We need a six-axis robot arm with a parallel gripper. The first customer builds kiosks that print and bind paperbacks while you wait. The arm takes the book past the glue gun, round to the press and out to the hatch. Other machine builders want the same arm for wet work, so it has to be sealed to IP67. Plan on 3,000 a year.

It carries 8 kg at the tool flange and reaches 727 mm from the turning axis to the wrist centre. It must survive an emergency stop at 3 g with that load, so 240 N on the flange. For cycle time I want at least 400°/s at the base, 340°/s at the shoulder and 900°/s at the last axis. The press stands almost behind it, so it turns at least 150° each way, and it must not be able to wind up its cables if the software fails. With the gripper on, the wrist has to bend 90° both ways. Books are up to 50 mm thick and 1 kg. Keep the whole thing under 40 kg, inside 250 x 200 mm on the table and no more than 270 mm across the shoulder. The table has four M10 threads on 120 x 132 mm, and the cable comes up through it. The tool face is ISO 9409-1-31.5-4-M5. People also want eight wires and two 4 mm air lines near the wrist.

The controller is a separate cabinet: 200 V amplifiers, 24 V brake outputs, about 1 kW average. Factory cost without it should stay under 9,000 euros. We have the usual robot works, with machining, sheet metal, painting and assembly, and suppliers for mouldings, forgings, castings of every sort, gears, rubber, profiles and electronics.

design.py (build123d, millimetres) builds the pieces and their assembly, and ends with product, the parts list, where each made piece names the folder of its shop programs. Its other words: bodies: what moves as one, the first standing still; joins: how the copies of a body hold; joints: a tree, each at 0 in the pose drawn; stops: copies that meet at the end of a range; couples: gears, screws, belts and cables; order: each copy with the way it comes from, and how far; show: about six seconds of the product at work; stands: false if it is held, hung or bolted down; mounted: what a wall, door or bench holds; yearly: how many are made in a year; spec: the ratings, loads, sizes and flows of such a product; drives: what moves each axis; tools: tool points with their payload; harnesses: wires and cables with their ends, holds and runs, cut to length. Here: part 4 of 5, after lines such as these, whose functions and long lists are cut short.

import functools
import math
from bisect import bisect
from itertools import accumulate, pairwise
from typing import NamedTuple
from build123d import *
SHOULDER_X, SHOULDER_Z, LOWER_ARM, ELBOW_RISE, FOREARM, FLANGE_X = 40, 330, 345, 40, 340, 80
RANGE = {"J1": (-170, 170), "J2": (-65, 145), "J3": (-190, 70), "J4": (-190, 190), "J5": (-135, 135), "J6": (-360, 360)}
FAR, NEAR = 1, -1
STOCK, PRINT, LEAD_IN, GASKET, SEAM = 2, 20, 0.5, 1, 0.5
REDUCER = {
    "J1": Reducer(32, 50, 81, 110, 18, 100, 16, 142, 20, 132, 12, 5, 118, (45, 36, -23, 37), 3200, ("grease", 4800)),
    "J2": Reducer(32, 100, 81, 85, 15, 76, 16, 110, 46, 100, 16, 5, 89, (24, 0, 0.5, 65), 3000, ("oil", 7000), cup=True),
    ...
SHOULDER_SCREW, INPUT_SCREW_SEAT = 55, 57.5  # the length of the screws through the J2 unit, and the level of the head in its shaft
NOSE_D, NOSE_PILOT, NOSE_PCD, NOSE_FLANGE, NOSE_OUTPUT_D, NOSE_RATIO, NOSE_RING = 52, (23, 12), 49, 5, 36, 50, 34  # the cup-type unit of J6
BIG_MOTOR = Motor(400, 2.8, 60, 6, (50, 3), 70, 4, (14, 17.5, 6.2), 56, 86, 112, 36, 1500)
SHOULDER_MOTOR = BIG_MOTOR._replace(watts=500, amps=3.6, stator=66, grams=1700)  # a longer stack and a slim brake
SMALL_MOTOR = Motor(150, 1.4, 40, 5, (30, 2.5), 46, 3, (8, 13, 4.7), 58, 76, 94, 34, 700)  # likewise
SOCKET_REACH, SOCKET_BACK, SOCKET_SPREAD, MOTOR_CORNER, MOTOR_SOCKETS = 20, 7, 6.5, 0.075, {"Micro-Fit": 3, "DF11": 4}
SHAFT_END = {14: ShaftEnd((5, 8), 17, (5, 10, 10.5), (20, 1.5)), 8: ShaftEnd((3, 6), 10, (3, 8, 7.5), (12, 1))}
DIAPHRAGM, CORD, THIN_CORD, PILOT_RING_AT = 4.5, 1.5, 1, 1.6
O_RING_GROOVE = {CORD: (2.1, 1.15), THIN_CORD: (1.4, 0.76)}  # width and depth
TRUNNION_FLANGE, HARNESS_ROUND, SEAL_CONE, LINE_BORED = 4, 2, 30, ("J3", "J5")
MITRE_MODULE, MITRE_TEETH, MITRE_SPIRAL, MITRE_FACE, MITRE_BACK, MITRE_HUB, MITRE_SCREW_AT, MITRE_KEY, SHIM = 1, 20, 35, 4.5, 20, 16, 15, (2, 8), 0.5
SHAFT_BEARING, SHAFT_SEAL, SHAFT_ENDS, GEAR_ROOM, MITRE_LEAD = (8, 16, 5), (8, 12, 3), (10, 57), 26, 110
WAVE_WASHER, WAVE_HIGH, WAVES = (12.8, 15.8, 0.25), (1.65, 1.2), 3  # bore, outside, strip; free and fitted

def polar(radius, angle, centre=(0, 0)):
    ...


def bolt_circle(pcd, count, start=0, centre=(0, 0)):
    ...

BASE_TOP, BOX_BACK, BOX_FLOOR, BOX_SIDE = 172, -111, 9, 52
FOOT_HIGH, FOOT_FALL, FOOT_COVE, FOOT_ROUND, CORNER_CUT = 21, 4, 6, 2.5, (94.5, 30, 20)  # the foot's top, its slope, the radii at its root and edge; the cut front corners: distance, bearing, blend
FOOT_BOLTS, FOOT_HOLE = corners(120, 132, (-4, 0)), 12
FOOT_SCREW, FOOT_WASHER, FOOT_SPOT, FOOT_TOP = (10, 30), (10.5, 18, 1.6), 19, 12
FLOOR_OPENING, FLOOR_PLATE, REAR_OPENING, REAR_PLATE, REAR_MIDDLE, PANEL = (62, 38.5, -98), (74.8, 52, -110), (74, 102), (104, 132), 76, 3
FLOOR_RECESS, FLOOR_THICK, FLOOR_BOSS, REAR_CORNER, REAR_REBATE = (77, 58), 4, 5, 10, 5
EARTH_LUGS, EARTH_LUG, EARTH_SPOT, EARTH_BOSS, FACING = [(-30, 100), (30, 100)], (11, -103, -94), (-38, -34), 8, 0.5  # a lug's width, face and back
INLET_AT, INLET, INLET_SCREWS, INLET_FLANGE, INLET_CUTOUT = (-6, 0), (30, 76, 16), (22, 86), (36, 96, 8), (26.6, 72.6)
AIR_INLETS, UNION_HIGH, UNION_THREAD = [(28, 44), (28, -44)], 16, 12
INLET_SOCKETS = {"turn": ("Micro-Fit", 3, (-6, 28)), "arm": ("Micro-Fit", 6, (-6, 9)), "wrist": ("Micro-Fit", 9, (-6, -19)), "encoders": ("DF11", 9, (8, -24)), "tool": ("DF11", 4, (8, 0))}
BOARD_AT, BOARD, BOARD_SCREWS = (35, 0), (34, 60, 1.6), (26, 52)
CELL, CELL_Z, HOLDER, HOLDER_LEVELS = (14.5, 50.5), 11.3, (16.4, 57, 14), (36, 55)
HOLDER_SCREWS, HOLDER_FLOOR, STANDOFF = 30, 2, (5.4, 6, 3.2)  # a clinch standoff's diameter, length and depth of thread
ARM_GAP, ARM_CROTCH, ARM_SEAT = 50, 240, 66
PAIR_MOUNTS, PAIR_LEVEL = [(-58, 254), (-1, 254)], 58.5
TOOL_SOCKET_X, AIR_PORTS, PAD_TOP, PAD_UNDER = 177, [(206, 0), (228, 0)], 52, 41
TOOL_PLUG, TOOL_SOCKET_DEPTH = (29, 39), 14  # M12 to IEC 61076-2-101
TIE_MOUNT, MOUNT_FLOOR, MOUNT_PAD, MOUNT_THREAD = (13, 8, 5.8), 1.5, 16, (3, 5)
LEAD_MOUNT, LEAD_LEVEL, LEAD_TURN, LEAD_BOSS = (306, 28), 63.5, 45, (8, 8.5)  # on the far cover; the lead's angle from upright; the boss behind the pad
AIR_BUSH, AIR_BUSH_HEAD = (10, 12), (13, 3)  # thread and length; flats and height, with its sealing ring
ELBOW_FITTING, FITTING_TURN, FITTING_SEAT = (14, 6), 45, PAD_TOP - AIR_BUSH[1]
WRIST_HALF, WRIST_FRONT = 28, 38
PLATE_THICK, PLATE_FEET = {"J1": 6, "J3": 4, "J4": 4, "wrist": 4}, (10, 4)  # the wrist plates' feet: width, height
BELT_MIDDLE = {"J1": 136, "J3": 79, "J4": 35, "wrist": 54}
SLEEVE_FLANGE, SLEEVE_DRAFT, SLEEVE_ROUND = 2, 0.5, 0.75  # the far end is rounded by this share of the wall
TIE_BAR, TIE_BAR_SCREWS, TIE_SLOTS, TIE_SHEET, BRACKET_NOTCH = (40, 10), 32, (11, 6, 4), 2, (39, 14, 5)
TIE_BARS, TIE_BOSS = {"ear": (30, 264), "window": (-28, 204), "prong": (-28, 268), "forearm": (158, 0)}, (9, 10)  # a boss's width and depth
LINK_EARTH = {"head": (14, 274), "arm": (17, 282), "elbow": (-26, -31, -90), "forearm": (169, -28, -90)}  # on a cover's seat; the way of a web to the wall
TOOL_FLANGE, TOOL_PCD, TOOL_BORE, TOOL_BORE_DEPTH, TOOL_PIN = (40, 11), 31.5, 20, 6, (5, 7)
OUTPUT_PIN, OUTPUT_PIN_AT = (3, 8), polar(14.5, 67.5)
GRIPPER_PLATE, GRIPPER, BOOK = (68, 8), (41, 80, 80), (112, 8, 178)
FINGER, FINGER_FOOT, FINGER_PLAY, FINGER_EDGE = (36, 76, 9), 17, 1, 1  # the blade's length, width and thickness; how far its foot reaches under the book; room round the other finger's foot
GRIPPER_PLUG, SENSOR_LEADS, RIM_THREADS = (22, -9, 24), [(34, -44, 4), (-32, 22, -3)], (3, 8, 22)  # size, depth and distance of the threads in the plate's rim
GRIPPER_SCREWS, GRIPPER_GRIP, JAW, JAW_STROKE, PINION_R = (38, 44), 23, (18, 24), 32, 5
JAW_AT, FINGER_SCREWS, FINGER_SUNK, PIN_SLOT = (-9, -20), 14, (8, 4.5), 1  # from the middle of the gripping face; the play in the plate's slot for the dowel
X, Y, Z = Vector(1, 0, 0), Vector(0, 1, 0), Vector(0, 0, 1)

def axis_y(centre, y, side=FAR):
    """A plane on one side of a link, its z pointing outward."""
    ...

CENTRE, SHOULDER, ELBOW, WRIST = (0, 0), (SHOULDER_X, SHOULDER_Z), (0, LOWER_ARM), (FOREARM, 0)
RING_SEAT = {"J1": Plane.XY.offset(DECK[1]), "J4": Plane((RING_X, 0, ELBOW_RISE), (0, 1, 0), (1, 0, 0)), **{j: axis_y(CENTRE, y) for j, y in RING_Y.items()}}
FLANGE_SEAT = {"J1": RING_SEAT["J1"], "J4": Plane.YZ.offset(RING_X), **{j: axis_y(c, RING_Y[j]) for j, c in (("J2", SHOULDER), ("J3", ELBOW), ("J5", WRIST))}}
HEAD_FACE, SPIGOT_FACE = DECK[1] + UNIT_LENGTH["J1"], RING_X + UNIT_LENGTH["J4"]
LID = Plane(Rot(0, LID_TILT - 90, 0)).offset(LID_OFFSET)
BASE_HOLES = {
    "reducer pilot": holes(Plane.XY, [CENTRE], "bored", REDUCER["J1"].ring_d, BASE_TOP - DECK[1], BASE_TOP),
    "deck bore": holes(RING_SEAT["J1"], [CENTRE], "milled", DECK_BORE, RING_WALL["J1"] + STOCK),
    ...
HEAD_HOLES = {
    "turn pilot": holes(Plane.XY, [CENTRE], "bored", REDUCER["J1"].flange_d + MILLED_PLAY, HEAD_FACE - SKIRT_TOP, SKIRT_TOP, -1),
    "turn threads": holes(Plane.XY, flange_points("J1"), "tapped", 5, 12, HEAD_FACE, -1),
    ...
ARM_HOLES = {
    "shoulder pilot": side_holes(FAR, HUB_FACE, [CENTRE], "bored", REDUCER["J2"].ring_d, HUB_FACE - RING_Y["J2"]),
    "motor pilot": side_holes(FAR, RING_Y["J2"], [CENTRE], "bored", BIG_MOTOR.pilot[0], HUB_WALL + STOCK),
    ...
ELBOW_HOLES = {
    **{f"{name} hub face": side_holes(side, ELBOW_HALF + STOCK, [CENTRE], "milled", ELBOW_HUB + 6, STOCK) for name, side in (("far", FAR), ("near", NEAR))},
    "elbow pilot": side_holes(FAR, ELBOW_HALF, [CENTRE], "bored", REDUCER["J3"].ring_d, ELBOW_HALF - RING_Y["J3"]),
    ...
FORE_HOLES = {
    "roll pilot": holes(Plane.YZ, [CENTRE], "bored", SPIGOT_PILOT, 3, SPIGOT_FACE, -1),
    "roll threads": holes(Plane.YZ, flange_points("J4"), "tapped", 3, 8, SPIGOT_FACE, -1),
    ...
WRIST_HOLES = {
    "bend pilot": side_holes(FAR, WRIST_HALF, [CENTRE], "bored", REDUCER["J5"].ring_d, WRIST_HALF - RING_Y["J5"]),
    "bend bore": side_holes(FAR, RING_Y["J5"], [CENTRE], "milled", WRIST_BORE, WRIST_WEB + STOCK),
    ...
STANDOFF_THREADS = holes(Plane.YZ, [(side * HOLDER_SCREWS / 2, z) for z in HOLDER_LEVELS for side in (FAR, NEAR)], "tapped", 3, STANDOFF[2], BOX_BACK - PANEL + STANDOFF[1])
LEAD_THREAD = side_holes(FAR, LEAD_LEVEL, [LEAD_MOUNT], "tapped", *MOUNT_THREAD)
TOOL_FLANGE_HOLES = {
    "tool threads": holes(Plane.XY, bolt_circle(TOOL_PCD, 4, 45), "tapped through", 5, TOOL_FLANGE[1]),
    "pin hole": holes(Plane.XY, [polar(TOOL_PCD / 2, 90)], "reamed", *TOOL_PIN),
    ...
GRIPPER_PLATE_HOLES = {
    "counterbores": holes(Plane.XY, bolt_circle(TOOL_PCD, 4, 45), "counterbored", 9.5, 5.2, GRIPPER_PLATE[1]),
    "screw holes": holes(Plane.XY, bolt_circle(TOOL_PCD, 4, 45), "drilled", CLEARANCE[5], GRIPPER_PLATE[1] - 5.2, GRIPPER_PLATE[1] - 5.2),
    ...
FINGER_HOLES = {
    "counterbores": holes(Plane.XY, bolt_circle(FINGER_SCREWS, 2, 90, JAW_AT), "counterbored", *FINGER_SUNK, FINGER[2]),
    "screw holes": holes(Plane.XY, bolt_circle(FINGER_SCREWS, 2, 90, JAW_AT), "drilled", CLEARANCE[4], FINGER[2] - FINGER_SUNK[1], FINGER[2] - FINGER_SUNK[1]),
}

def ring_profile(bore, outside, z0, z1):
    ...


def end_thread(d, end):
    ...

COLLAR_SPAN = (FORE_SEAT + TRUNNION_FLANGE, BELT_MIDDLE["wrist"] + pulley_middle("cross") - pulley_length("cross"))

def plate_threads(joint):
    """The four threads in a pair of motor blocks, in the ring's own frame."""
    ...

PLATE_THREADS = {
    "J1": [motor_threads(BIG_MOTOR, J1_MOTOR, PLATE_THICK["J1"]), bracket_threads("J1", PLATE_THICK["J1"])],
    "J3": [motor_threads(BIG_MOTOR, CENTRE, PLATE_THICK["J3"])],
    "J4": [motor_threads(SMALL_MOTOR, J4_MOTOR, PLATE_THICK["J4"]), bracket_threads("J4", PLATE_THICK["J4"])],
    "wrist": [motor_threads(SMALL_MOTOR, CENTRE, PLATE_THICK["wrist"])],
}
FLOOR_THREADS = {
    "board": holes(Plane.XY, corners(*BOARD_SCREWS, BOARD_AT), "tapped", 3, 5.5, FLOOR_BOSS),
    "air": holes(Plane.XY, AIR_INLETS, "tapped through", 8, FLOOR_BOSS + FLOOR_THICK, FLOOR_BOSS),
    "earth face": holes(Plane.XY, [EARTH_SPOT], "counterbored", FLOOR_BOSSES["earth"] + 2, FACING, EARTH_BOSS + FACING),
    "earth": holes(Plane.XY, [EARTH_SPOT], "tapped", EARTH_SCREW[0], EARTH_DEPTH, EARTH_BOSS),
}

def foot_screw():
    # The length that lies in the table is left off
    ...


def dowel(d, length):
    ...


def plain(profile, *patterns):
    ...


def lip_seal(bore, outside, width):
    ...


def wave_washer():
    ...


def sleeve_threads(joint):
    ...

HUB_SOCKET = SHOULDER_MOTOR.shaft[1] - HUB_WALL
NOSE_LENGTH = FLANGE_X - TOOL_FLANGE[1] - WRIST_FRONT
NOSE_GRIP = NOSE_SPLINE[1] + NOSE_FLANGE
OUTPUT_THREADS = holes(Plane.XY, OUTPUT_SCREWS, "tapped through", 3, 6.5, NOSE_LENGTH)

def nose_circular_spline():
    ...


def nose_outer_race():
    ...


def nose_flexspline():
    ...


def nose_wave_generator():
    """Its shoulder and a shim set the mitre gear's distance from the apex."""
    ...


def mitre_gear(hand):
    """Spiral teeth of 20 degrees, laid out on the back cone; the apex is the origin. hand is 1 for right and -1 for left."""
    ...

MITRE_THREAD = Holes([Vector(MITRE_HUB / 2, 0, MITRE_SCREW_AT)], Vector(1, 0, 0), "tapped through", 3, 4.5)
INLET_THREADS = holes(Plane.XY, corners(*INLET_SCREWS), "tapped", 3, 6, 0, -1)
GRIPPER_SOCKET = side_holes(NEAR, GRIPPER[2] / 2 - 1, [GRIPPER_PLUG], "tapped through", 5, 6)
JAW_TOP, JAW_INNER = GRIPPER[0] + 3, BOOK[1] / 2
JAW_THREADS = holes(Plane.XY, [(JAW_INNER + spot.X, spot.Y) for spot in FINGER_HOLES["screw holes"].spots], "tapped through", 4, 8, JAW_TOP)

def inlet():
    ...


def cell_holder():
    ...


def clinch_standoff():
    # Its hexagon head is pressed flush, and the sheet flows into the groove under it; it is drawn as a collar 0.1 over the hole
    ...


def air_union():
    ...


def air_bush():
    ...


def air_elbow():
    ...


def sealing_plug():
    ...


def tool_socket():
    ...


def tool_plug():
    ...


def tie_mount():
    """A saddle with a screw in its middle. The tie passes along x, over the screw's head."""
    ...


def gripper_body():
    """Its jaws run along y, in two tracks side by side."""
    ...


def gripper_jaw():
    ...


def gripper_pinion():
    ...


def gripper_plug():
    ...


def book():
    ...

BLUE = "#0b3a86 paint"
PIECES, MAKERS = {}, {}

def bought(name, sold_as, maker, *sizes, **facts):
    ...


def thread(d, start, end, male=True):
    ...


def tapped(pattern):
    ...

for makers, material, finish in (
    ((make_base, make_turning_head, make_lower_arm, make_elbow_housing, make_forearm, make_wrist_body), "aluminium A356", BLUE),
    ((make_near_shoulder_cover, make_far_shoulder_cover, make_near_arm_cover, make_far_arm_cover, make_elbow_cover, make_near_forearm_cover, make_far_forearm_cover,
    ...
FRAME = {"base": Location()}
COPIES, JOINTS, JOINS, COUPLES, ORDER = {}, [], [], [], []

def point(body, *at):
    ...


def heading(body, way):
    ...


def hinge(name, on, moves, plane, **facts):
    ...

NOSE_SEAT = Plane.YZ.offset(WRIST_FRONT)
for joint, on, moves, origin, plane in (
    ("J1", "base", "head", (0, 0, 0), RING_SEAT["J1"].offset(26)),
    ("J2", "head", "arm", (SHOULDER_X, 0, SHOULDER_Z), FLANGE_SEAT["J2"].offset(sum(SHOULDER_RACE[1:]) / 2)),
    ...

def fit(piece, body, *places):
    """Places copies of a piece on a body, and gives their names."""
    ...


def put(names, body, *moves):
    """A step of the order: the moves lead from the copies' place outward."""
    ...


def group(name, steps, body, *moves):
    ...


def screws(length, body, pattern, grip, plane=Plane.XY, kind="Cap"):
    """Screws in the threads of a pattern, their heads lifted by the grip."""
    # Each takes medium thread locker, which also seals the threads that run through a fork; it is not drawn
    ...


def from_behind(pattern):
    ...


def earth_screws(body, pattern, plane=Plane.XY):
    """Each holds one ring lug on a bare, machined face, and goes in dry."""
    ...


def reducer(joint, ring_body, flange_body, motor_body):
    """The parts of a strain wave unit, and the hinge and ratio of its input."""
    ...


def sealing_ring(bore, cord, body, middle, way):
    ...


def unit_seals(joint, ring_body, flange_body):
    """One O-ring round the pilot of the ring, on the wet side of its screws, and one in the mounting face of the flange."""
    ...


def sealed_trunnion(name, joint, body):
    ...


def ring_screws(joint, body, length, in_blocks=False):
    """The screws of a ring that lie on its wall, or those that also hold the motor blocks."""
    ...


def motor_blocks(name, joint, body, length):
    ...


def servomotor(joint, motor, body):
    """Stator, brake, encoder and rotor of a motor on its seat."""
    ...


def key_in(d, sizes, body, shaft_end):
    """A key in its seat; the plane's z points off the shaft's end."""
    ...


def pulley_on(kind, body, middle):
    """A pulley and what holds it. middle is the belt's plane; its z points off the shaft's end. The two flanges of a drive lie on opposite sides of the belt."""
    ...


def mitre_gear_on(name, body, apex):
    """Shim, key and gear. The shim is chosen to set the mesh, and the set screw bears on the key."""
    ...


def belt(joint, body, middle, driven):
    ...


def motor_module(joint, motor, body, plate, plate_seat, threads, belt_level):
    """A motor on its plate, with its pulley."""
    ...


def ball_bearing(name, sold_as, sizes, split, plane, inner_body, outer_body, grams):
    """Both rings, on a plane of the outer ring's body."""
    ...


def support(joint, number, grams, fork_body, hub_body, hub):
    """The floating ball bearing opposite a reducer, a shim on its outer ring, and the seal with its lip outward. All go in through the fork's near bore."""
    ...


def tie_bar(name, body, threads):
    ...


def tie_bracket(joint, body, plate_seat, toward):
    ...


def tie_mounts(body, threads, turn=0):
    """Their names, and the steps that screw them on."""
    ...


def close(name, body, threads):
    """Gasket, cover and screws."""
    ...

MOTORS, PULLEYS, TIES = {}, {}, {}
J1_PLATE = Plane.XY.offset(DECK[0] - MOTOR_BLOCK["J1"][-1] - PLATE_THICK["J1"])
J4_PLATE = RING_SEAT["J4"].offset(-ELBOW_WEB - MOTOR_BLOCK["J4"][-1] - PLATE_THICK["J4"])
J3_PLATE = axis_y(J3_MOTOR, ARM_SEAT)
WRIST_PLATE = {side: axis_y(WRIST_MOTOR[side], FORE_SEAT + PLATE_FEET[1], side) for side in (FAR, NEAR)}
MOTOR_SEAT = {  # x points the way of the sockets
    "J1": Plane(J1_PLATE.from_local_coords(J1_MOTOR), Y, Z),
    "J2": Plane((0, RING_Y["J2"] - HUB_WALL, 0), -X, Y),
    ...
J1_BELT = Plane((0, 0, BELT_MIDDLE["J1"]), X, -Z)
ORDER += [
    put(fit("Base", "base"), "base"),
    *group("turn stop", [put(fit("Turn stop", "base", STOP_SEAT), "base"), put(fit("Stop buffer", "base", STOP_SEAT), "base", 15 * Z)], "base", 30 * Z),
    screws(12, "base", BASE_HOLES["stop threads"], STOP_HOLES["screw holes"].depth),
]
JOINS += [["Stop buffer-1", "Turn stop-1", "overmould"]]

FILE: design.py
ORDER += group("head", [
    *group("turn unit", [
        put(reducer("J1", "base", "head", "base"), "base"),
        *unit_seals("J1", "base", "head"),
        *pulley_on("turn", "J1 input", J1_BELT),
        put(fit("Turn sleeve", "head", Pos(0, 0, HEAD_FACE)), "head", 90 * Z),
        screws(6, "head", sleeve_threads("J1"), SLEEVE_FLANGE, FLANGE_SEAT["J1"], "Button"),
    ], "base"),
    put(fit("Turning head", "head"), "head", 60 * Z),
    screws(30, "head", HEAD_HOLES["turn threads"], REDUCER["J1"].flange_length),
], "base", 70 * Z)
TURN_MOTOR = motor_module("J1", BIG_MOTOR, "base", "Turn motor plate", J1_PLATE, PLATE_THREADS["J1"], BELT_MIDDLE["J1"]) + tie_bracket("J1", "base", J1_PLATE, X)
ORDER += [
    ring_screws("J1", "base", 20),
    *motor_blocks("Turn motor block", "J1", "base", 30),
    belt("J1", "base", J1_BELT, "J1 input"),
    *group("turn motor", TURN_MOTOR, "base", -150 * Z),
    screws(16, "base", plate_threads("J1"), PLATE_THICK["J1"], RING_SEAT["J1"]),
]

# ---- J2: the arm drops between the ears; the unit comes from the far side, motor and trunnion from the near side
# Both of the unit's bolt rings carry the torque by friction: their screws are class 12.9, tightened crosswise to 10 N m on bare, dry faces
ORDER += [
    put(fit("Lower arm", "arm"), "arm", 160 * Z),
    *group("shoulder unit", [put(reducer("J2", "arm", "head", "arm"), "arm"), *unit_seals("J2", "arm", "head")], "arm", 60 * Y),
    screws(SHOULDER_SCREW, "head", HEAD_HOLES["reducer threads"], REDUCER["J2"].flange_length),
    ring_screws("J2", "arm", 14),
    *support("J2", "08008", 130, "head", "arm", "Lower arm-1"),
    *group("shoulder motor", [put(servomotor("J2", SHOULDER_MOTOR, "arm"), "arm"), key_in(14, SHAFT_END[14].key, "J2 rotor", MOTOR_SEAT["J2"].offset(SHOULDER_MOTOR.shaft[1]))], "arm", -190 * Y),
    screws(12, "arm", from_behind(ARM_HOLES["motor threads"]), SHOULDER_MOTOR.flange),
    screws(SHOULDER_SCREW, "J2 rotor", end_thread(*SHOULDER_MOTOR.shaft[:2]), INPUT_SCREW_SEAT - HUB_SOCKET, MOTOR_SEAT["J2"]),
    *group("shoulder trunnion", sealed_trunnion("Shoulder trunnion", "J2", "head"), "head", -60 * Y),
    screws(10, "head", HEAD_HOLES["trunnion threads"], TRUNNION_FLANGE, kind="Button"),
    *tie_bar("ear", "head", HEAD_HOLES["tie bar threads"]),
]

# ---- J3
J3_BELT = axis_y(ELBOW, BELT_MIDDLE["J3"])
ORDER += [
    put(fit("Elbow housing", "elbow"), "arm", 160 * Z),
    *group("elbow unit", [put(reducer("J3", "elbow", "arm", "arm"), "arm"), *unit_seals("J3", "elbow", "arm"), *pulley_on("elbow", "J3 input", J3_BELT)], "arm", 60 * Y),
    screws(20, "arm", ARM_HOLES["reducer threads"], REDUCER["J3"].flange_length),
    ring_screws("J3", "elbow", 14),
    *support("J3", 6811, 84, "arm", "elbow", "Elbow housing-1"),
    *group("elbow trunnion", sealed_trunnion("Elbow trunnion", "J3", "arm"), "arm", -60 * Y),
    screws(10, "arm", ARM_HOLES["trunnion threads"], TRUNNION_FLANGE, kind="Button"),
    *group("elbow motor", motor_module("J3", BIG_MOTOR, "arm", "Elbow motor plate", J3_PLATE, PLATE_THREADS["J3"], BELT_MIDDLE["J3"]), "arm", 130 * Y),
    belt("J3", "arm", J3_BELT, "J3 input"),
    screws(12, "arm", ARM_HOLES["plate threads"], PLATE_THICK["J3"]),
    *tie_bar("window", "arm", ARM_HOLES["window tie bar threads"]),
    *tie_bar("prong", "arm", ARM_HOLES["prong tie bar threads"]),
]

# ---- J4: the unit is bolted to the forearm, and both to the elbow housing from behind
J4_BELT = Plane((BELT_MIDDLE["J4"], 0, ELBOW_RISE), Y, -X)
ORDER += group("forearm", [
    *group("roll unit", [
        put(reducer("J4", "elbow", "forearm", "elbow"), "elbow"),
        *unit_seals("J4", "elbow", "forearm"),
        *pulley_on("roll", "J4 input", J4_BELT),
        put(fit("Roll sleeve", "forearm", Plane.YZ.offset(SPIGOT_FACE)), "forearm", 60 * X),
        screws(6, "forearm", sleeve_threads("J4"), SLEEVE_FLANGE, FLANGE_SEAT["J4"], "Button"),
    ], "elbow"),
    put(fit("Forearm", "forearm"), "forearm", 30 * X),
    screws(20, "forearm", FORE_HOLES["roll threads"], REDUCER["J4"].flange_length),
], "elbow", 100 * X)
ROLL_MOTOR = motor_module("J4", SMALL_MOTOR, "elbow", "Roll motor plate", J4_PLATE, PLATE_THREADS["J4"], BELT_MIDDLE["J4"]) + tie_bracket("J4", "elbow", J4_PLATE, Z)
ORDER += [
    ring_screws("J4", "elbow", 14),
    *motor_blocks("Roll motor block", "J4", "elbow", 20),
    belt("J4", "elbow", J4_BELT, "J4 input"),
    *group("roll motor", ROLL_MOTOR, "elbow", -5 * X, -120 * X + 64 * Z),
    screws(10, "elbow", plate_threads("J4"), PLATE_THICK["J4"], RING_SEAT["J4"]),
]

# ---- Ports on the forearm
BRASS = {"material": "brass", "finish": "chrome"}
# Each bush seals on its faced pad; the elbow and the plug seal on the bush's turned ends
bought("Air bush", "bulkhead bush M10x1, M5 through, with sealing ring", air_bush, **BRASS, grams=9,
       threads=[thread(AIR_BUSH[0], 0, -AIR_BUSH[1]), thread(5, AIR_BUSH_HEAD[1], -AIR_BUSH[1], False)])
bought("Air elbow", "push-in swivel elbow fitting M5 for 4 mm hose, with sealing ring", air_elbow, **BRASS, grams=5, threads=[thread(5, 0, 4)])
bought("Air plug", "sealing plug M5", sealing_plug, **BRASS, threads=[thread(5, 0, -5)])
bought("Tool socket", "M12 panel socket, 8 poles, with leads, IP67", tool_socket, **BRASS, grams=12, threads=[thread(12, 0, -9), thread(12, 4, 10)])
bought("Tool plug", "angled M12 plug, 8 poles, IP67", tool_plug, **BRASS, grams=28, threads=[thread(12, 4, 10, False)])
ORDER += [
    put(fit("Air bush", "forearm", *(Pos(*spot, PAD_TOP) for spot in AIR_PORTS)), "forearm", 20 * Z),
    *(put(fit("Air elbow", "forearm", Pos(*spot, FITTING_SEAT) * Rot(0, 0, FITTING_TURN)), "forearm", -30 * Z, -60 * Y) for spot in AIR_PORTS),
    put(fit("Air plug", "forearm", *(Pos(*spot, PAD_TOP + AIR_BUSH_HEAD[1]) for spot in AIR_PORTS)), "forearm", 10 * Z),
    put(fit("Tool socket", "forearm", Pos(TOOL_SOCKET_X, 0, PAD_TOP)), "forearm", 20 * Z),
    *tie_bar("forearm", "forearm", FORE_HOLES["tie bar threads"]),
]

# ---- J5, and the shaft on its axis that carries the drive of J6
CROSS_SHAFT = axis_y(WRIST, 0, NEAR)
WRIST_BELT = {side: axis_y(WRIST, BELT_MIDDLE["wrist"], side) for side in (FAR, NEAR)}
FRAME["J6 shaft"] = FRAME["wrist"] * Pos(-FOREARM, 0, 0)
hinge("J6 shaft", "wrist", "J6 shaft", axis_y(CENTRE, MITRE_BACK + 3, NEAR))  # its bearings are in the forearm's trunnion; its angle is counted from the wrist
for name, hand in (("Right", 1), ("Left", -1)):
    bought(f"{name} mitre gear", f"hardened and ground spiral mitre bevel gear, {name.lower()} hand, module {MITRE_MODULE}, {MITRE_TEETH} teeth, bore 8 with keyway", mitre_gear, hand,
           material="steel", finish="blackened steel", threads=tapped(MITRE_THREAD))
# The gear room is filled a third with semi-fluid gear grease through one port, while the other vents it; the grease is not drawn
bought("Grease plug", "sealing plug M5", sealing_plug, material="steel", finish="blackened steel", threads=[thread(5, 0, -5)])
bought("Shaft lip seal", "radial shaft seal {} x {} x {} NBR".format(*SHAFT_SEAL), lip_seal, *SHAFT_SEAL, material="rubber NBR", finish="black rubber")
bought("Gear shim", "shim ring 8 x 10.5 x 0.5", plain, ring_profile(8.1, 10.5, 0, SHIM), material="brass", finish="brass")
# The turning inner rings are pressed on, which leaves 4 to 19 um of their C3 play; the outer rings slide. The wave washer draws the shaft outward
# with 30 N, against 12 N of inward thrust from the spiral teeth at peak torque, and so keeps the bearing behind the gear on its shoulder.
bought("Wave washer", "wave spring washer {} x {} x {} for a ball bearing, 30 N".format(*WAVE_WASHER), wave_washer, material="spring steel", finish="blackened steel", flexible=True)
SHAFT_RINGS = [ball_bearing("Shaft bearing", "ball bearing 688-2Z C3 {} x {} x {}".format(*SHAFT_BEARING), SHAFT_BEARING, 10.6, CROSS_SHAFT.offset(y), "J6 shaft", "forearm", 4)
               for y in (MITRE_BACK + SHIM, COLLAR_SPAN[0] - SHAFT_BEARING[2])]
WAVE_SEAT = CROSS_SHAFT.offset(COLLAR_SPAN[0] - SHAFT_BEARING[2] - WAVE_HIGH[1])
JOINS += [[inner, "Wrist shaft-1", "press"] for inner, _ in SHAFT_RINGS] + [["Shaft lip seal-1", "Wrist trunnion-1", "press"]]
ORDER += [
    put(fit("Wrist body", "wrist"), "forearm", 90 * X),
    *group("bend unit", [put(reducer("J5", "wrist", "forearm", "forearm"), "forearm"), *unit_seals("J5", "wrist", "forearm"), *pulley_on("large", "J5 input", WRIST_BELT[FAR])], "forearm", 40 * Y),
    screws(16, "forearm", FORE_HOLES["reducer threads"], REDUCER["J5"].flange_length),
    ring_screws("J5", "wrist", 10),
    *support("J5", 6808, 34, "forearm", "wrist", "Wrist body-1"),
    *group("wrist trunnion", [
        *sealed_trunnion("Wrist trunnion", "J5", "forearm"),
        put(SHAFT_RINGS[0], "forearm", 15 * Y),
        put(fit("Shaft lip seal", "forearm", WAVE_SEAT.offset(-SHIM - SHAFT_SEAL[2])), "forearm", -15 * Y),
        put(fit("Wave washer", "forearm", WAVE_SEAT), "forearm", -15 * Y),
        *group("wrist shaft", [put(fit("Wrist shaft", "J6 shaft", CROSS_SHAFT), "forearm"), put(SHAFT_RINGS[1], "forearm", 40 * Y)], "forearm", -40 * Y),
        *mitre_gear_on("Right mitre gear", "J6 shaft", CROSS_SHAFT),
        *pulley_on("cross", "J6 shaft", WRIST_BELT[NEAR]),
    ], "forearm", -50 * Y),
    screws(12, "forearm", FORE_HOLES["trunnion threads"], TRUNNION_FLANGE),
]

# ---- J6, and the two wrist motors
NOSE_INPUT = Plane(Plane((0, 0, 0), -Y, X).location * Rot(0, 0, 180 / MITRE_TEETH))
NOSE_UNIT = f"strain wave reducer size 17, {NOSE_RATIO}:1, short cup type, with input shaft, crossed roller bearing and lip seals, filled with oil, to 10000 rpm"
hinge("J6 input", "wrist", "J6 input", NOSE_SEAT.offset(-NOSE_PILOT[1] / 2))
NOSE_PARTS = [
    *fit(bought("J6 circular spline", NOSE_UNIT, nose_circular_spline, material="steel", finish=BLUE, grams=170), "wrist", NOSE_SEAT),
    *fit(bought("J6 flexspline", NOSE_UNIT, nose_flexspline, material="steel", finish="steel", grams=120, threads=tapped(OUTPUT_THREADS)), "tool", NOSE_SEAT),
    *fit(bought("J6 wave generator", NOSE_UNIT, nose_wave_generator, material="steel", finish="steel", grams=65), "J6 input", NOSE_INPUT.offset(WRIST_FRONT)),
    *fit(bought("J6 outer race", NOSE_UNIT, nose_outer_race, material="steel", finish="blackened steel", grams=130), "wrist", NOSE_SEAT),
]
COUPLES += [
    {"follows": "J6 input", "drive": "J6", "ratio": -NOSE_RATIO, "between": [NOSE_PARTS[2], NOSE_PARTS[1]], "unit": True},
    {"follows": "J6 shaft", "drive": "J6 input", "ratio": -1, "between": ["Right mitre gear-1", "Left mitre gear-1"]},
]
ORDER += [
    {"group": "twist unit", "steps": [
        put(NOSE_PARTS, "wrist"),
        sealing_ring(NOSE_RING, CORD, "wrist", NOSE_SEAT.offset(O_RING_GROOVE[CORD][1] - CORD / 2), -1),
        *mitre_gear_on("Left mitre gear", "J6 input", NOSE_INPUT),
    ]},
    {**put(["@twist unit"], "wrist", 5 * X, 35 * X), "lead": -MITRE_LEAD, "at": point("wrist", 0, 0, 0)},  # it turns a little as the spiral teeth enter
    screws(25, "wrist", WRIST_HOLES["nose threads"], NOSE_GRIP),
    put(fit("Grease plug", "wrist", *(Plane(spot, z_dir=-Z) for spot in WRIST_HOLES["grease ports"].spots)), "wrist", -7 * Z),
]
for joint, side, name, driven in (("J5", FAR, "far", "J5 input"), ("J6", NEAR, "near", "J6 shaft")):
    ORDER += [
        *group(f"{joint} motor", motor_module(joint, SMALL_MOTOR, "forearm", "Wrist motor plate", WRIST_PLATE[side], PLATE_THREADS["wrist"], BELT_MIDDLE["wrist"]), "forearm", side * 100 * Y),
        belt(joint, "forearm", WRIST_BELT[side], driven),
        screws(14, "forearm", FORE_HOLES[f"{name} plate threads"], PLATE_FEET[1] + PLATE_THICK["wrist"]),
    ]

# ---- The harness goes in while the base is still open below
EARTH_THREADS = {link: patterns["earth thread"] for link, patterns in zip(LINK_EARTH, (HEAD_HOLES, ARM_HOLES, ELBOW_HOLES, FORE_HOLES))}
BASE_EARTHING, LINK_EARTHING = earth_screws("base", BASE_HOLES["earth threads"]), {link: earth_screws(link, pattern) for link, pattern in EARTH_THREADS.items()}
HARNESS_AFTER = LINK_EARTHING["forearm"]["put"][0]
bought("Tie mount", "screw-on cable tie mount {} x {} for M3".format(*TIE_MOUNT), tie_mount, material="PA6", finish="black plastic")
PAIR_HOLDERS, PAIR_MOUNTING = tie_mounts("arm", ARM_HOLES["mount threads"])
ORDER += [*PAIR_MOUNTING, BASE_EARTHING, *LINK_EARTHING.values()]

# ---- The floor plate, with inlet, air unions and encoder board, is plugged to the harness's service loops and then shut
FLOOR = Plane.XY.offset(BOX_FLOOR - GASKET)
INLET_SEAT, BOSS_TOP = Plane((*INLET_AT, BOX_FLOOR), X, Z), FLOOR.origin.Z + FLOOR_BOSS
bought("Inlet", "rectangular feed-through connector, 64 contacts and earth, 250 V 10 A, IP67", inlet, finish="grey plastic", grams=130, threads=tapped(INLET_THREADS))
bought("Air union", "bulkhead push-in union M8x0.75 for 4 mm hose, with sealing ring", air_union, **BRASS, grams=9, threads=[thread(8, 0, -UNION_THREAD)])
FLOOR_EARTHING = earth_screws("base", FLOOR_THREADS["earth"], FLOOR)
ORDER += [
    put(fit("Floor gasket", "base", FLOOR), "base", -20 * Z),
    *group("floor", [
        put(fit("Floor plate", "base", FLOOR), "base"),
        put(fit("Inlet gasket", "base", FLOOR), "base", 20 * Z),
        put(fit("Inlet", "base", INLET_SEAT), "base", 20 * Z),
        screws(10, "base", INLET_THREADS, GASKET + FLOOR_THICK, INLET_SEAT),
        put(fit("Air union", "base", *(Pos(*spot, BOSS_TOP) for spot in AIR_INLETS)), "base", 15 * Z),
        FLOOR_EARTHING,
        put(fit("Encoder board", "base", Pos(*BOARD_AT, BOSS_TOP)), "base", 20 * Z),
        screws(6, "base", FLOOR_THREADS["board"], BOARD[2], FLOOR, "Button"),
    ], "base", -40 * Z),
    screws(12, "base", BASE_HOLES["floor threads"], GASKET + FLOOR_THICK, kind="Button"),
]

# ---- The covers close. The rear plate carries two backup cells and brings them out on their leads; each keeps the count of turns while the other is changed
HATCH = Plane.YZ.offset(BOX_BACK - PANEL)
HOLDER_SEATS = [Plane((STANDOFF_THREADS.spots[0].X, 0, z), -Z, X) for z in HOLDER_LEVELS]
bought("Clinch standoff", "blind self-clinching standoff M3 x 6, hardened steel", clinch_standoff, material="steel", finish="zinc steel", threads=[thread(3, 0, -STANDOFF[2], False)])
bought("Cell holder", "AA cell holder with leads and two screw holes", cell_holder, material="ABS", finish="black plastic", grams=6)
bought("Backup cell", "lithium thionyl chloride primary cell ER14505, AA, 3.6 V 2.4 Ah", plain, ring_profile(0, CELL[0], 0, CELL[1]), finish="#7a3fa0 plastic", grams=18)
STANDOFFS = fit("Clinch standoff", "base", *(Plane(spot, z_dir=X) for spot in STANDOFF_THREADS.spots))
HOLDERS = fit("Cell holder", "base", *HOLDER_SEATS)
CELLS = fit("Backup cell", "base", *(seat.location * axis_y((0, CELL_Z), -CELL[1] / 2).location for seat in HOLDER_SEATS))
JOINS += [[cell, holder, "snap"] for cell, holder in zip(CELLS, HOLDERS)]
JOINS += [[standoff, "Rear plate-1", "press"] for standoff in STANDOFFS]  # blind, so that no screw pierces the sealed wall
ORDER += [
    put(fit("Rear gasket", "base", Plane.YZ.offset(BOX_BACK)), "base", -20 * X),
    *group("hatch", [
        put(fit("Rear plate", "base", HATCH), "base"),
        put(STANDOFFS, "base", -10 * X),
        put(HOLDERS, "base", 20 * X),
        screws(5, "base", STANDOFF_THREADS, HOLDER_FLOOR, kind="Button"),
        put(CELLS, "base", 20 * X),
    ], "base", -40 * X),
    screws(10, "base", BASE_HOLES["rear threads"], PANEL, kind="Button"),
    *close("Elbow", "elbow", ELBOW_HOLES["cover threads"]),
]
for name, body, patterns in (("shoulder", "head", HEAD_HOLES), ("arm", "arm", ARM_HOLES), ("forearm", "forearm", FORE_HOLES)):
    ORDER += close(f"Near {name}", body, patterns["near cover threads"]) + close(f"Far {name}", body, patterns["far cover threads"])

# ---- Four bolts hold the foot to the table. At 40 N m each pulls 20 kN, which its washer spreads to 140 MPa in a counterbore that is masked for the paint
bought("Foot washer", "hardened washer {} x {} x {}, 300 HV".format(*FOOT_WASHER), plain, ring_profile(*FOOT_WASHER[:2], 0, FOOT_WASHER[2]), material="steel", finish="blackened steel")
bought("Foot screw", "low head socket cap screw DIN 7984 M{} x {}, class 10.9".format(*FOOT_SCREW), foot_screw, material="steel", finish="blackened steel")
FOOT_SCREWS = []
for x, y in FOOT_BOLTS:
    washer = fit("Foot washer", "base", Pos(x, y, FOOT_TOP))
    FOOT_SCREWS += fit("Foot screw", "base", Pos(x, y, FOOT_TOP + FOOT_WASHER[2]))
    ORDER += [put(names, "base", (FOOT_HIGH - FOOT_TOP + lift) * Z, Vector(x, y) / 2) for names, lift in ((washer, 2), (FOOT_SCREWS[-1:], FOOT_TOP + 2))]

# ---- Tool flange and gripper
TOOL_FACE = Plane.YZ.offset(FLANGE_X)
GRIPPER_SEAT = TOOL_FACE.offset(GRIPPER_PLATE[1])
PLUG_SEAT = Plane(GRIPPER_SEAT.from_local_coords((GRIPPER_PLUG[0], 1 - GRIPPER[2] / 2, GRIPPER_PLUG[1])), X, -Z)
LEAD_HOLDER, LEAD_MOUNTING = tie_mounts("forearm", LEAD_THREAD, -LEAD_TURN)
GRIPPER_UNIT = f"parallel servo gripper with motor 24 V 20 W, brake, rack and pinion, {JAW_STROKE} mm a jaw, 140 N"
bought("Gripper body", GRIPPER_UNIT, gripper_body, material="aluminium", finish="#2a2826 paint", grams=640, threads=tapped(GRIPPER_SOCKET))
bought("Gripper pinion", GRIPPER_UNIT, gripper_pinion, material="steel", finish="steel", grams=8)
bought("Gripper plug", "moulded sensor plug M5, 4 poles", gripper_plug, finish="#1a8fa0 plastic", grams=3, threads=[thread(5, 0, -5)])
bought("Dowel pin", "ISO2338 5x12", dowel, TOOL_PIN[0], 12)
bought("Output pin", "ISO2338 {}x{}".format(*OUTPUT_PIN), dowel, *OUTPUT_PIN)
bought("Book", "paperback book", book, material="card", finish="white paint", grams=110, prop=True)
JOINS += [["Dowel pin-1", "Tool flange-1", "press"], ["Output pin-1", "Tool flange-1", "press"]]
JAW_RANGE = [-JAW_INNER, JAW_STROKE - JAW_INNER]  # from the fingers touching each other to wide open
GRIP_SHUT, GRIP_OPEN = (math.degrees(end / PINION_R) for end in JAW_RANGE)
hinge("grip", "tool", "grip", GRIPPER_SEAT.offset(GRIPPER[0] / 2), range=[GRIP_SHUT, GRIP_OPEN])
JAWS = {"far jaw": Plane(GRIPPER_SEAT.origin, Z, X), "near jaw": Plane(GRIPPER_SEAT.origin, -Z, X)}
for jaw, plane in JAWS.items():
    bought(f"Gripper {jaw}", GRIPPER_UNIT, gripper_jaw, material="steel", finish="steel", grams=40, threads=tapped(JAW_THREADS))
    FRAME[jaw] = FRAME["tool"]
    JOINTS.append({"name": jaw, "type": "slide", "on": "tool", "moves": jaw, "at": point("tool", plane.from_local_coords((JAW_INNER + JAW_AT[0], JAW_AT[1], GRIPPER[0] - 6))),
                   "axis": heading("tool", plane.x_dir), "range": JAW_RANGE})
    COUPLES.append({"follows": jaw, "drive": "grip", "ratio": math.radians(PINION_R), "between": [f"Gripper {jaw}-1", "Gripper pinion-1"], "unit": True})
ORDER += [
    *group("tool flange", [
        put(fit("Tool flange", "tool", TOOL_FACE), "tool"),
        put(fit("Output pin", "tool", NOSE_SEAT.location * Pos(*OUTPUT_PIN_AT, NOSE_LENGTH - OUTPUT_PIN[1] / 2)), "tool", -10 * X),
        put(fit("Dowel pin", "tool", TOOL_FACE.location * Pos(0, TOOL_PCD / 2, -6.5)), "tool", 15 * X),
    ], "tool", 20 * X),
    screws(12, "tool", OUTPUT_THREADS, TOOL_FLANGE_HOLES["screw holes"].depth, NOSE_SEAT),  # class 12.9, tightened to 2 N m
    put(fit("Gripper plate", "tool", TOOL_FACE), "tool", 20 * X),
    screws(10, "tool", TOOL_FLANGE_HOLES["tool threads"], GRIPPER_PLATE_HOLES["screw holes"].depth, TOOL_FACE),
    put(fit("Gripper body", "tool", GRIPPER_SEAT) + fit("Gripper pinion", "grip", GRIPPER_SEAT) + [fit(f"Gripper {jaw}", jaw, plane)[0] for jaw, plane in JAWS.items()], "tool", 20 * X),
    screws(30, "tool", GRIPPER_PLATE_HOLES["gripper threads"], GRIPPER_GRIP, TOOL_FACE),
]
FINGER_STEPS = [[put(fit("Finger", jaw, plane.location * Pos(JAW_INNER, 0, JAW_TOP)), "tool", 40 * X), screws(12, jaw, JAW_THREADS, FINGER_HOLES["screw holes"].depth, plane)] for jaw, plane in JAWS.items()]
JAW_OPENED = {name: heading("tool", JAW_RANGE[1] * Z) for name, copy in COPIES.items() if copy[1] == "far jaw"}  # each blade lies over the other finger's screws, so the jaws are opened for them
ORDER += FINGER_STEPS[0] + [{**step, "aside": JAW_OPENED} for step in FINGER_STEPS[1]]
ORDER += [
    *LEAD_MOUNTING,
    put(fit("Tool plug", "forearm", Pos(TOOL_SOCKET_X, 0, PAD_TOP)), "forearm", 15 * Z),
    put(fit("Gripper plug", "tool", PLUG_SEAT), "tool", -10 * Z),
    put(fit("Book", "tool", JAWS["far jaw"].offset(JAW_TOP + FINGER[2] + FINGER_EDGE)), "tool", 60 * X),
]

# ================================================================ Wiring
# The amplifiers, the brake supply and the safety relays are in the controller's cabinet; its stop button cuts the motor
# supply and drops the brakes. One cable brings these rails to the inlet under the base:
#   200 V three-phase from six amplifiers: 3.6 A (12.6 A peak) to J2, 2.8 A (10 A peak) to J1 and J3, 1.4 A (4.9 A peak) to each of J4, J5 and J6
#   24 V from six brake outputs, 0.3 A each, in the same plug as the motor's phases and earth
#   5 V, 0.72 A, through the resettable fuse of the encoder board; 3.6 V from either backup cell keeps the count of turns
#   24 V, 0.8 A and signals for the tool, on eight wires to the socket on the forearm; two air hoses to its ports
# "Turn motor" and "Turn encoder" reach J1; "Arm" reaches J3 to J6 and the air ports, and through plug pairs the leads of J2 and of the tool socket; "Tool" reaches the gripper.
# Floor plate, base, turning head, lower arm, elbow housing and forearm each have an earth screw. An AWG18 bonding wire leads from the base to each link in turn,
# 0.05 ohm to the forearm. Where it goes on, both wires are crimped in one 2.5 mm2 lug, so that loosening a screw does not break the chain.
# Each encoder has a screened cable to the board. "Signals" takes the data pairs on to the inlet, and the screens, which run from each motor's frame to the cabinet's.
BOARD_PLUGS = {"J2": ["J1"], "J3": ["J2", "J3"], "J4": ["J4", "J5", "J6"]}  # the board's headers, and the joints that each serves
ENCODER_PINS = 2 * MOTOR_SOCKETS["DF11"]
CONTROLLER_NETS = ["+5V", "+5V", "GND", "GND", *(f"{joint}_{line}" for joint in RANGE for line in ("DP", "DN")), "SCREEN", "SCREEN"]
TOOL_NETS = {"TOOL_24V": "brown", "TOOL_1": "white", "TOOL_0V": "blue", "TOOL_2": "black", "TOOL_3": "grey", "TOOL_4": "pink", "TOOL_5": "violet", "TOOL_6": "orange"}  # pins 1 to 4 as in IEC 60947-5-2


def encoder_nets(joint):
    return ["ENC_5V", "GND", "VBAT", "GND", f"{joint}_DP", f"{joint}_DN", "SCREEN"]


def tool_amps(net):
    return 0.8 if net.endswith("V") else 0.1


def end(copy, by, plane, **facts):
    """A cable's end on a copy; the plane's z is the way out."""
    body = COPIES[copy][1]
    return {"on": copy, "by": by, "at": point(body, plane.origin), "out": heading(body, plane.z_dir), "row": heading(body, plane.x_dir), **facts}


def inlet_end(name):
    family, columns, (x, y) = INLET_SOCKETS[name]
    return end("Inlet-1", f"{family} 2x{columns}", Plane(INLET_SEAT.from_local_coords((x, y, INLET[2])), Y, Z))


def board_end(reference):
    return {"board": "Encoder board-1", "ref": reference, "keyed": "by a label that repeats the header's reference"}


def motor_end(joint, family):
    (motor, _, parts), seat = MOTORS[joint], MOTOR_SEAT[joint]
    mouth = seat.from_local_coords((SOCKET_REACH, SOCKET_SPREAD * (-1 if family == "Micro-Fit" else 1), -motor.brake - SOCKET_BACK))
    return end(parts[2], f"{family} 2x{MOTOR_SOCKETS[family]}", Plane(mouth, seat.y_dir, seat.x_dir), keyed="by the length of its branch, and a label")


def pair_end(name, other, turned_round=False):
    """One half of a plug pair."""
    copy, by, plane = PLUG_PAIRS[name]
    return end(copy, by, -plane if turned_round else plane, mates=other, after=HARNESS_AFTER)


def power_wires(joint, source, place):
    amps = MOTORS[joint][0].amps
    size = "AWG22" if amps > 2 else "AWG24"
    cores = [("U", size, "red", amps), ("V", size, "white", amps), ("W", size, "blue", amps), ("PE", size, "green-yellow", 0), ("BRAKE+", "AWG26", "yellow", 0.3), ("BRAKE-", "AWG26", "black", 0.3)]
    return [[net if net == "PE" else f"{joint}_{net}", f"{source}.{6 * place + pin}", f"{joint} power.{pin}", f"{gauge} PTFE flex torsion 600 V {colour}", load] for pin, (net, gauge, colour, load) in enumerate(cores, 1)]


def tool_wires(source, target):
    return [[net, f"{source}.{pin}", f"{target}.{pin}", f"AWG26 PTFE flex torsion {colour}", tool_amps(net)] for pin, (net, colour) in enumerate(TOOL_NETS.items(), 1)]


def encoder_cable(joint, source, place):
    cores = zip(encoder_nets(joint), ("red", "black", "orange", "brown", "blue", "white", "screen"), (0.12, 0.12, 0.01, 0.01, 0.02, 0.02, 0))
    return {"kind": "6xAWG28 screened robot torsion cable, twisted pairs", "d": 2.7, "from": source, "to": f"{joint} encoder",
            "cores": [[net, str(ENCODER_PINS * place + pin), str(pin), colour, amps] for pin, (net, colour, amps) in enumerate(cores, 1)]}


def tie(copy, at, along):
    return {"tie": copy, "at": point(COPIES[copy][1], at), "along": heading(COPIES[copy][1], along.normalized())}


def window_tie(way):
    """Beside one of the two bosses that carry the tie bar in the lower arm's window."""
    x, z = TIE_BARS["window"]
    return {**tie("Lower arm-1", (x + way * ((TIE_BAR_SCREWS + TIE_BOSS[0]) / 2 + 1.8), TIE_BOSS[1] / 2 - ARM_SEAT, z - 8), Z), "after": HARNESS_AFTER}


def earth_end(link, way):
    pattern = EARTH_THREADS[link]
    return end(*LINK_EARTHING[link]["put"], "ring M4", Plane(pattern.spots[0], pattern.way, way))


def braided(*via):
    """A run across a joint, in a loose braid against chafing."""
    return {"via": list(via), "cover": "braid"}


def led(body, *points):
    return [point(body, p) for p in points]


def service_loop(name, side, x):
    """Slack that lets the floor plate come off with its plugs in."""
    return [name, SERVICE_LOOP, *led("base", (x, side * 30, 62), (x + 12, side * 42, 92), (x - 14, side * 30, 104), (12, side * 14, 74)), "base"]


SERVICE_LOOP = 200
PLUG_PAIRS = {  # under the near covers of lower arm and forearm; z points along the lead of "Arm"
    "J2 power": (PAIR_HOLDERS[0], "Micro-Fit 2x3", Plane(axis_y(PAIR_MOUNTS[0], PAIR_LEVEL + TIE_MOUNT[2] + 4, NEAR).origin, X, Z)),
    "J2 encoder": (PAIR_HOLDERS[1], "DF11 2x4", Plane(axis_y(PAIR_MOUNTS[1], PAIR_LEVEL + TIE_MOUNT[2] + 3, NEAR).origin, X, Z)),
    "socket": (*TIES["forearm"], "DF11 2x4", Plane((158, -45, 0), X, -Z)),
}
TURN_LOOP = [(*polar(radius, angle), z) for radius, angle, z in ((12, 150, 220), (38, 187, 228), (58, 225, 229), (76, 262, 229))]
ROLL_LOOP = [(100 + 12 * k, *polar(20 + 2.3 * k, 100 + 63 * k)) for k in range(7)]
DOWN_THE_WALL = [(151, -28, -16), (162, -20, -29)]
ARM_BRANCHES = [(joint, name, k) for name, header in (("arm", "J3"), ("wrist", "J4")) for k, joint in enumerate(BOARD_PLUGS[header])]
HOSE_WAY = -Vector(polar(1, FITTING_TURN))
HARNESSES = [  # their ways inside the arm
    {
        "name": "Arm", "after": HARNESS_AFTER,
        "ends": {
            "arm power": inlet_end("arm"), "wrist power": inlet_end("wrist"), "tool lines": inlet_end("tool"), "arm encoders": board_end("J3"), "wrist encoders": board_end("J4"),
            **{f"union {k}": end(f"Air union-{k}", "fitting", Plane((*spot, BOSS_TOP + UNION_HIGH), X, Z)) for k, spot in enumerate(AIR_INLETS, 1)},
            **{f"port {k}": end(f"Air elbow-{k}", "fitting", Plane((*spot, FITTING_SEAT - ELBOW_FITTING[1]), Z, HOSE_WAY).offset(ELBOW_FITTING[0])) for k, spot in enumerate(AIR_PORTS, 1)},
            **{f"{joint} {name}": motor_end(joint, family) for joint, _, _ in ARM_BRANCHES[1:] for name, family in (("power", "Micro-Fit"), ("encoder", "DF11"))},
            "J2 power": pair_end("J2 power", "Shoulder motor.pair"), "J2 encoder": pair_end("J2 encoder", "Shoulder encoder.pair"), "socket": pair_end("socket", "Socket leads.pair"),
            "base earth": end(BASE_EARTHING["put"][1], "ring M4", Plane(BASE_HOLES["earth threads"].spots[1], -X, -Z)),
            **{f"{link} earth": earth_end(link, way) for link, way in zip(LINK_EARTH, (Z, Z, LID.x_dir, Z / 2 - X))},
        },
        "holds": {
            "base": tie(*TIES["base"], (1, 0, 84), Z), "ear": tie(*TIES["ear"], (30, -84, 264), Z - Y / 10), "window": tie(*TIES["window"], (-28, -58, 204), Z - Y / 12),
            "prong": tie(*TIES["prong"], (-28, -75, 268), Z), "elbow": tie(*TIES["elbow"], (-14, 0, 40), X), "forearm": tie(*TIES["forearm"], (158, -34, 0), -X - Z),
        },
        "runs": [
            *(service_loop(*loop) for loop in (("arm power", 1, 36), ("wrist power", -1, 36), ("tool lines", 1, 44), ("arm encoders", 1, 52), ("wrist encoders", -1, 52))),
            *([f"union {k}", SERVICE_LOOP, *led("base", (26, side * 52, 85), (8, side * 58, 112), (-4, side * 40, 92), (-2, side * 18, 66)), "base"] for k, side in ((1, FAR), (2, NEAR))),
            ["base earth", 185, *led("base", (-96, 39, 62), (-60, 40, 54), (-22, 34, 56), (-6, 10, 70)), "base"],
            # J1 and J4: a long stretch on the axis shares the turn with one open loop beyond the sleeve, which enters its tie without a reverse bend
            braided("base", 341, *led("head", (0, 0, 150), (0, 0, 200), *TURN_LOOP, (20, -80, 240)), "ear"),
            ["ear", 62, *led("head", (27, -88, 292), (21, -92, 303)), "head earth"],
            braided("ear", 312, *led("head", (30, -94, 300), (38, -82, 328)), *led("arm", (0, -56, 26), (-6, -36, 48), (-16, -36, 95), (-26, -52, 160)), "window"),
            ["prong", 85, *led("arm", (-34, -76, 298), (-50, -68, 296)), "J2 power"],
            ["prong", 125, *led("arm", (-26, -72, 304), (-6, -64, 314), (6, -63, 290)), "J2 encoder"],
            ["window", 105, *led("arm", (-34, -56, 224), (-56, -44, 226), (-73, -32, 214)), "J3 power"],
            ["window", 110, *led("arm", (-34, -58, 226), (-56, -52, 228), (-74, -38, 208)), "J3 encoder"],
            ["window", 68, "prong"],
            ["prong", 85, *led("arm", (-22, -76, 294), (0, -76, 308)), "arm earth"],
            braided("prong", 275, *led("arm", (-16, -80, 312), (-2, -68, 340)), *led("elbow", (0, -45, 0), (-18, -26, 8), (-42, -19, 22), (-40, -5, 38)), "elbow"),
            ["elbow", 95, *led("elbow", (0, -8, 41), (-6, -22, 48), (-26, -32, 42)), "elbow earth"],
            ["elbow", 95, *led("elbow", (0, 9, 39), (-12, 19, 38), (-44, 16, 36)), "J4 power"],
            ["elbow", 132, *led("elbow", (6, 15, 40), (-14, 30, 44), (-48, 14, 38)), "J4 encoder"],
            braided("elbow", 381, *led("forearm", (50, 0, 0), (80, 0, 0), *ROLL_LOOP), "forearm"),
            ["forearm", 40, *led("forearm", (147, -37, -14)), "forearm earth"],
            ["forearm", 105, *led("forearm", *DOWN_THE_WALL, (184, -20, -37)), "J5 power"],
            ["forearm", 130, *led("forearm", *DOWN_THE_WALL, (180, -7, -36), (195, -18, -41)), "J5 encoder"],
            ["forearm", 155, *led("forearm", *DOWN_THE_WALL, (205, -4, -34), (232, 22, -37)), "J6 power"],
            ["forearm", 175, *led("forearm", *DOWN_THE_WALL, (210, -6, -36), (243, 18, -39)), "J6 encoder"],
            ["forearm", 55, *led("forearm", (147, -39, -12), (152, -44, -20)), "socket"],
            ["forearm", 150, *led("forearm", *DOWN_THE_WALL, (180, -24, -20), (183, -38, 4), (186, -32, 28)), "port 1"],
            ["forearm", 175, *led("forearm", *DOWN_THE_WALL, (180, -24, -20), (184, -40, 4), (196, -36, 27)), "port 2"],
        ],
        "wires": [
            *(wire for joint, name, k in ARM_BRANCHES for wire in power_wires(joint, f"{name} power", k)),
            *(["PE", f"{a} earth.1", f"{b} earth.1", "AWG18 PTFE flex torsion 600 V green-yellow"] for a, b in pairwise(["base", *LINK_EARTH])),
            *tool_wires("tool lines", "socket"),
        ],
        "cables": [
            *(encoder_cable(joint, f"{name} encoders", k) for joint, name, k in ARM_BRANCHES),
            *({"kind": "PU hose 4x2.5", "d": 4, "from": f"union {k}", "to": f"port {k}"} for k in (1, 2)),
        ],
    },
    {  # The leads of J2 are plugged to the motor before it goes into the hub, and drawn up to the window with a cord
        "name": "Shoulder motor", "after": MOTORS["J2"][2][0], "ends": {"pair": pair_end("J2 power", "Arm.J2 power", True), "J2 power": motor_end("J2", "Micro-Fit")},
        "holds": {"window": window_tie(-1)},
        "runs": [{"via": ["pair", 55, "window", 225, *led("arm", (-56, -50, 150), (-60, -36, 70), (-48, -38, 20)), "J2 power"], "cover": "braid"}], "wires": power_wires("J2", "pair", 0),
    },
    {
        "name": "Shoulder encoder", "after": MOTORS["J2"][2][0], "ends": {"pair": pair_end("J2 encoder", "Arm.J2 encoder", True), "J2 encoder": motor_end("J2", "DF11")},
        "holds": {"window": window_tie(1)},
        "runs": [["pair", 57, "window", 260, *led("arm", (-6, -40, 155), (-26, -6, 100), (-54, -22, 44), (-50, -38, 10)), "J2 encoder"]], "cables": [encoder_cable("J2", "pair", 0)],
    },
    {
        "name": "Socket leads", "after": "Tool socket-1",
        "ends": {"pair": pair_end("socket", "Arm.socket", True), "socket": end("Tool socket-1", "lead", Plane((TOOL_SOCKET_X, 0, PAD_TOP - TOOL_SOCKET_DEPTH), X, -Z),
                 pins={str(k): point("forearm", *spot, PAD_TOP - TOOL_SOCKET_DEPTH) for k, spot in enumerate(bolt_circle(5.5, 8, 0, (TOOL_SOCKET_X, 0)), 1)})},
        "runs": [["pair", 85, *led("forearm", (163, -45, 18), (176, -32, 24), (177, -12, 24)), "socket"]], "wires": tool_wires("pair", "socket"),
    },
    {
        "name": "Turn motor", "after": HARNESS_AFTER, "ends": {"inlet": inlet_end("turn"), "J1 power": motor_end("J1", "Micro-Fit")},
        "runs": [["inlet", 150, *led("base", (-10, 46, 66), (-20, 62, 78), (-32, 56, 58), (-46, 41, 42)), "J1 power"]], "wires": power_wires("J1", "inlet", 0),
    },
    {
        "name": "Turn encoder", "after": HARNESS_AFTER, "ends": {"board": board_end("J2"), "J1 encoder": motor_end("J1", "DF11")},
        "runs": [["board", 180, *led("base", (34, 34, 50), (10, 64, 48), (-20, 62, 36), (-44, 44, 28)), "J1 encoder"]], "cables": [encoder_cable("J1", "board", 0)],
    },
    {
        "name": "Signals", "after": "Encoder board-1", "ends": {"inlet": inlet_end("encoders"), "board": board_end("J1")},
        "runs": [{"via": ["inlet", 60, *led("base", (18, -17, 44)), "board"], "cover": "twisted"}],
        "wires": [[net, f"inlet.{pin}", f"board.{pin}", "AWG26 PTFE " + {"5V": "red", "ND": "black", "DP": "blue", "DN": "white", "EN": "grey"}[net[-2:]], 0.36 if pin < 5 else 0.02] for pin, net in enumerate(CONTROLLER_NETS, 1)],
    },
    *({  # The holders' leads are passed through the rear opening and plugged before the floor is shut; their slack lets the rear plate lie on the table
        "name": f"Backup {k}", "after": "@floor",
        "ends": {"holder": end(holder, "lead", axis_y((HOLDER_SEATS[0].origin.X + CELL_Z, z), HOLDER[1] / 2, NEAR)), "board": {**board_end(f"BT{k}"), "after": "Encoder board-1"}},
        "runs": [{"via": ["holder", 260, *led("base", (-88, -40, z), (-68, -38, z + 24), (-46, -50, z + 36), (-30, -62, z + 12), (-6, -66, z), (30, -52, z), (44, -32, 42)), "board"], "cover": "twisted"}],
        "wires": [[f"CELL{k}", "holder.1", "board.1", "AWG26 red", 0.01], ["GND", "holder.2", "board.2", "AWG26 black", 0.01]],
    } for k, (holder, z) in enumerate(zip(HOLDERS, HOLDER_LEVELS), 1)),
    {
        "name": "Floor earth", "after": "Encoder board-1",
        "ends": {"inlet": end("Inlet-1", "lead", Plane(INLET_SEAT.from_local_coords((-INLET[0] / 2, 5, 12)), Y, -X)),
                 "screw": end(*FLOOR_EARTHING["put"], "ring M4", Plane((*EARTH_SPOT, FLOOR.origin.Z + EARTH_BOSS), Z, Y))},
        "runs": [["inlet", 40, "screw"]], "wires": [["PE", "inlet.1", "screw.1", "1.5 mm2 green-yellow"]],
    },
    {  # Its ring goes on through the rear opening
        "name": "Earth", "after": "@floor",
        "ends": {"inlet": end("Inlet-1", "lead", Plane(INLET_SEAT.from_local_coords((-8, -INLET[1] / 2, 12)), X, -Y)),
                 "screw": end(BASE_EARTHING["put"][0], "ring M4", Plane(BASE_HOLES["earth threads"].spots[0], -X, -Z))},
        "runs": [["inlet", 160, *led("base", (-22, -54, 32), (-55, -40, 48), (-94, -39, 60)), "screw"]], "wires": [["PE", "inlet.1", "screw.1", "1.5 mm2 green-yellow"]],
    },
    {  # The loops above and below the wrist are the slack for a full turn of J6 each way. J5's range is the bare arm's: at 110 degrees
       # this gripper's plug can meet the forearm, so with it the controller's tool interference limit is set to 100.
        "name": "Tool",
        "ends": {"arm": end("Tool socket-1", "M12 8", Plane((TOOL_SOCKET_X + TOOL_PLUG[0], 0, PAD_TOP + TOOL_PLUG[1]), Y, X), drawn="Tool plug-1"),
                 "gripper": end("Gripper body-1", "M5 4", PLUG_SEAT.offset(GRIPPER_PLUG[2]), drawn="Gripper plug-1")},
        "holds": {"top": tie(*LEAD_HOLDER, axis_y(LEAD_MOUNT, LEAD_LEVEL + TIE_MOUNT[2] + 2).origin, (-Z).rotate(Axis.Y, -LEAD_TURN))},
        "runs": [["arm", 148, *led("forearm", (238, 8, 86), (270, 36, 70), (288, 62, 46)), "top"],
                 ["top", 650, *led("forearm", (338, 78, -12), (352, 125, -25), (340, 160, 50), (315, 135, 150), (285, 70, 140), (295, 70, 20), (258, 60, -75), (272, 25, -125)), "gripper"]],
        "cables": [{"kind": "4x0.14 robot cable", "d": 4, "from": "arm", "to": "gripper",
                    "cores": [[net, str(pin), str(pin), colour, tool_amps(net)] for pin, (net, colour) in enumerate(list(TOOL_NETS.items())[:4], 1)]}],
    },
]


def copies(piece):
    shape = MAKERS[piece]()
    return [place * shape for name, _, place in COPIES.values() if name == piece]


if __name__ == "__main__":
    assembly = Compound(children=[
        *copies("Base"),  # Base
        *copies("Turning head"),  # Turning head
        *copies("Lower arm"),  # Lower arm
        *copies("Elbow housing"),  # Elbow housing
        *copies("Forearm"),  # Forearm
        *copies("Wrist body"),  # Wrist body
        *copies("Near shoulder cover"),  # Near shoulder cover
        *copies("Far shoulder cover"),  # Far shoulder cover
        *copies("Near arm cover"),  # Near arm cover
        *copies("Far arm cover"),  # Far arm cover
        *copies("Elbow cover"),  # Elbow cover
        *copies("Near forearm cover"),  # Near forearm cover
        *copies("Far forearm cover"),  # Far forearm cover
        *copies("Floor plate"),  # Floor plate
        *copies("Near shoulder gasket"),  # Near shoulder gasket
        *copies("Far shoulder gasket"),  # Far shoulder gasket
        *copies("Near arm gasket"),  # Near arm gasket
        *copies("Far arm gasket"),  # Far arm gasket
        *copies("Elbow gasket"),  # Elbow gasket
        *copies("Near forearm gasket"),  # Near forearm gasket
        *copies("Far forearm gasket"),  # Far forearm gasket
        *copies("Floor gasket"),  # Floor gasket
        *copies("Rear gasket"),  # Rear gasket
        *copies("Inlet gasket"),  # Inlet gasket
        *copies("Turn stop"),  # Turn stop
        *copies("Stop buffer"),  # Stop buffer
        *copies("Shoulder trunnion"),  # Shoulder trunnion
        *copies("Elbow trunnion"),  # Elbow trunnion
        *copies("Wrist trunnion"),  # Wrist trunnion
        *copies("Wrist shaft"),  # Wrist shaft
        *copies("Tool flange"),  # Tool flange
        *copies("Turn pulley"),  # Turn pulley
        *copies("Arm pulley"),  # Arm pulley
        *copies("Elbow pulley"),  # Elbow pulley
        *copies("Roll pulley"),  # Roll pulley
        *copies("Large pulley"),  # Large pulley
        *copies("Twist pulley"),  # Twist pulley
        *copies("Small pulley"),  # Small pulley
        *copies("Cross pulley"),  # Cross pulley
        *copies("Gripper plate"),  # Gripper plate
        *copies("Finger"),  # Finger
        *copies("Turn motor block"),  # Turn motor block
        *copies("Roll motor block"),  # Roll motor block
        *copies("Turn motor plate"),  # Turn motor plate
        *copies("Roll motor plate"),  # Roll motor plate
        *copies("Wrist motor plate"),  # Wrist motor plate
        *copies("Turn sleeve"),  # Turn sleeve
        *copies("Roll sleeve"),  # Roll sleeve
        *copies("Elbow motor plate"),  # Elbow motor plate
        *copies("Tie bar"),  # Tie bar
        *copies("Tie bracket"),  # Tie bracket
        *copies("Rear plate"),  # Rear plate
        *copies("Encoder board"),  # Encoder board
        *copies("J1 circular spline"),  # J1 circular spline
        *copies("J1 inner race"),  # J1 inner race
        *copies("J1 outer race"),  # J1 outer race
        *copies("J1 flexspline"),  # J1 flexspline
        *copies("J1 wave generator"),  # J1 wave generator
        *copies("O ring 118x1p5"),  # O ring 118x1p5
        *copies("O ring 108p5x1"),  # O ring 108p5x1
        *copies("Cap screw M3x12"),  # Cap screw M3x12
        *copies("Button screw M3x6"),  # Button screw M3x6
        *copies("Cap screw M5x30"),  # Cap screw M5x30
        *copies("Motor 400 W stator"),  # Motor 400 W stator
        *copies("Motor 400 W brake"),  # Motor 400 W brake
        *copies("Motor 400 W encoder"),  # Motor 400 W encoder
        *copies("Motor 400 W rotor"),  # Motor 400 W rotor
        *copies("Cap screw M4x12"),  # Cap screw M4x12
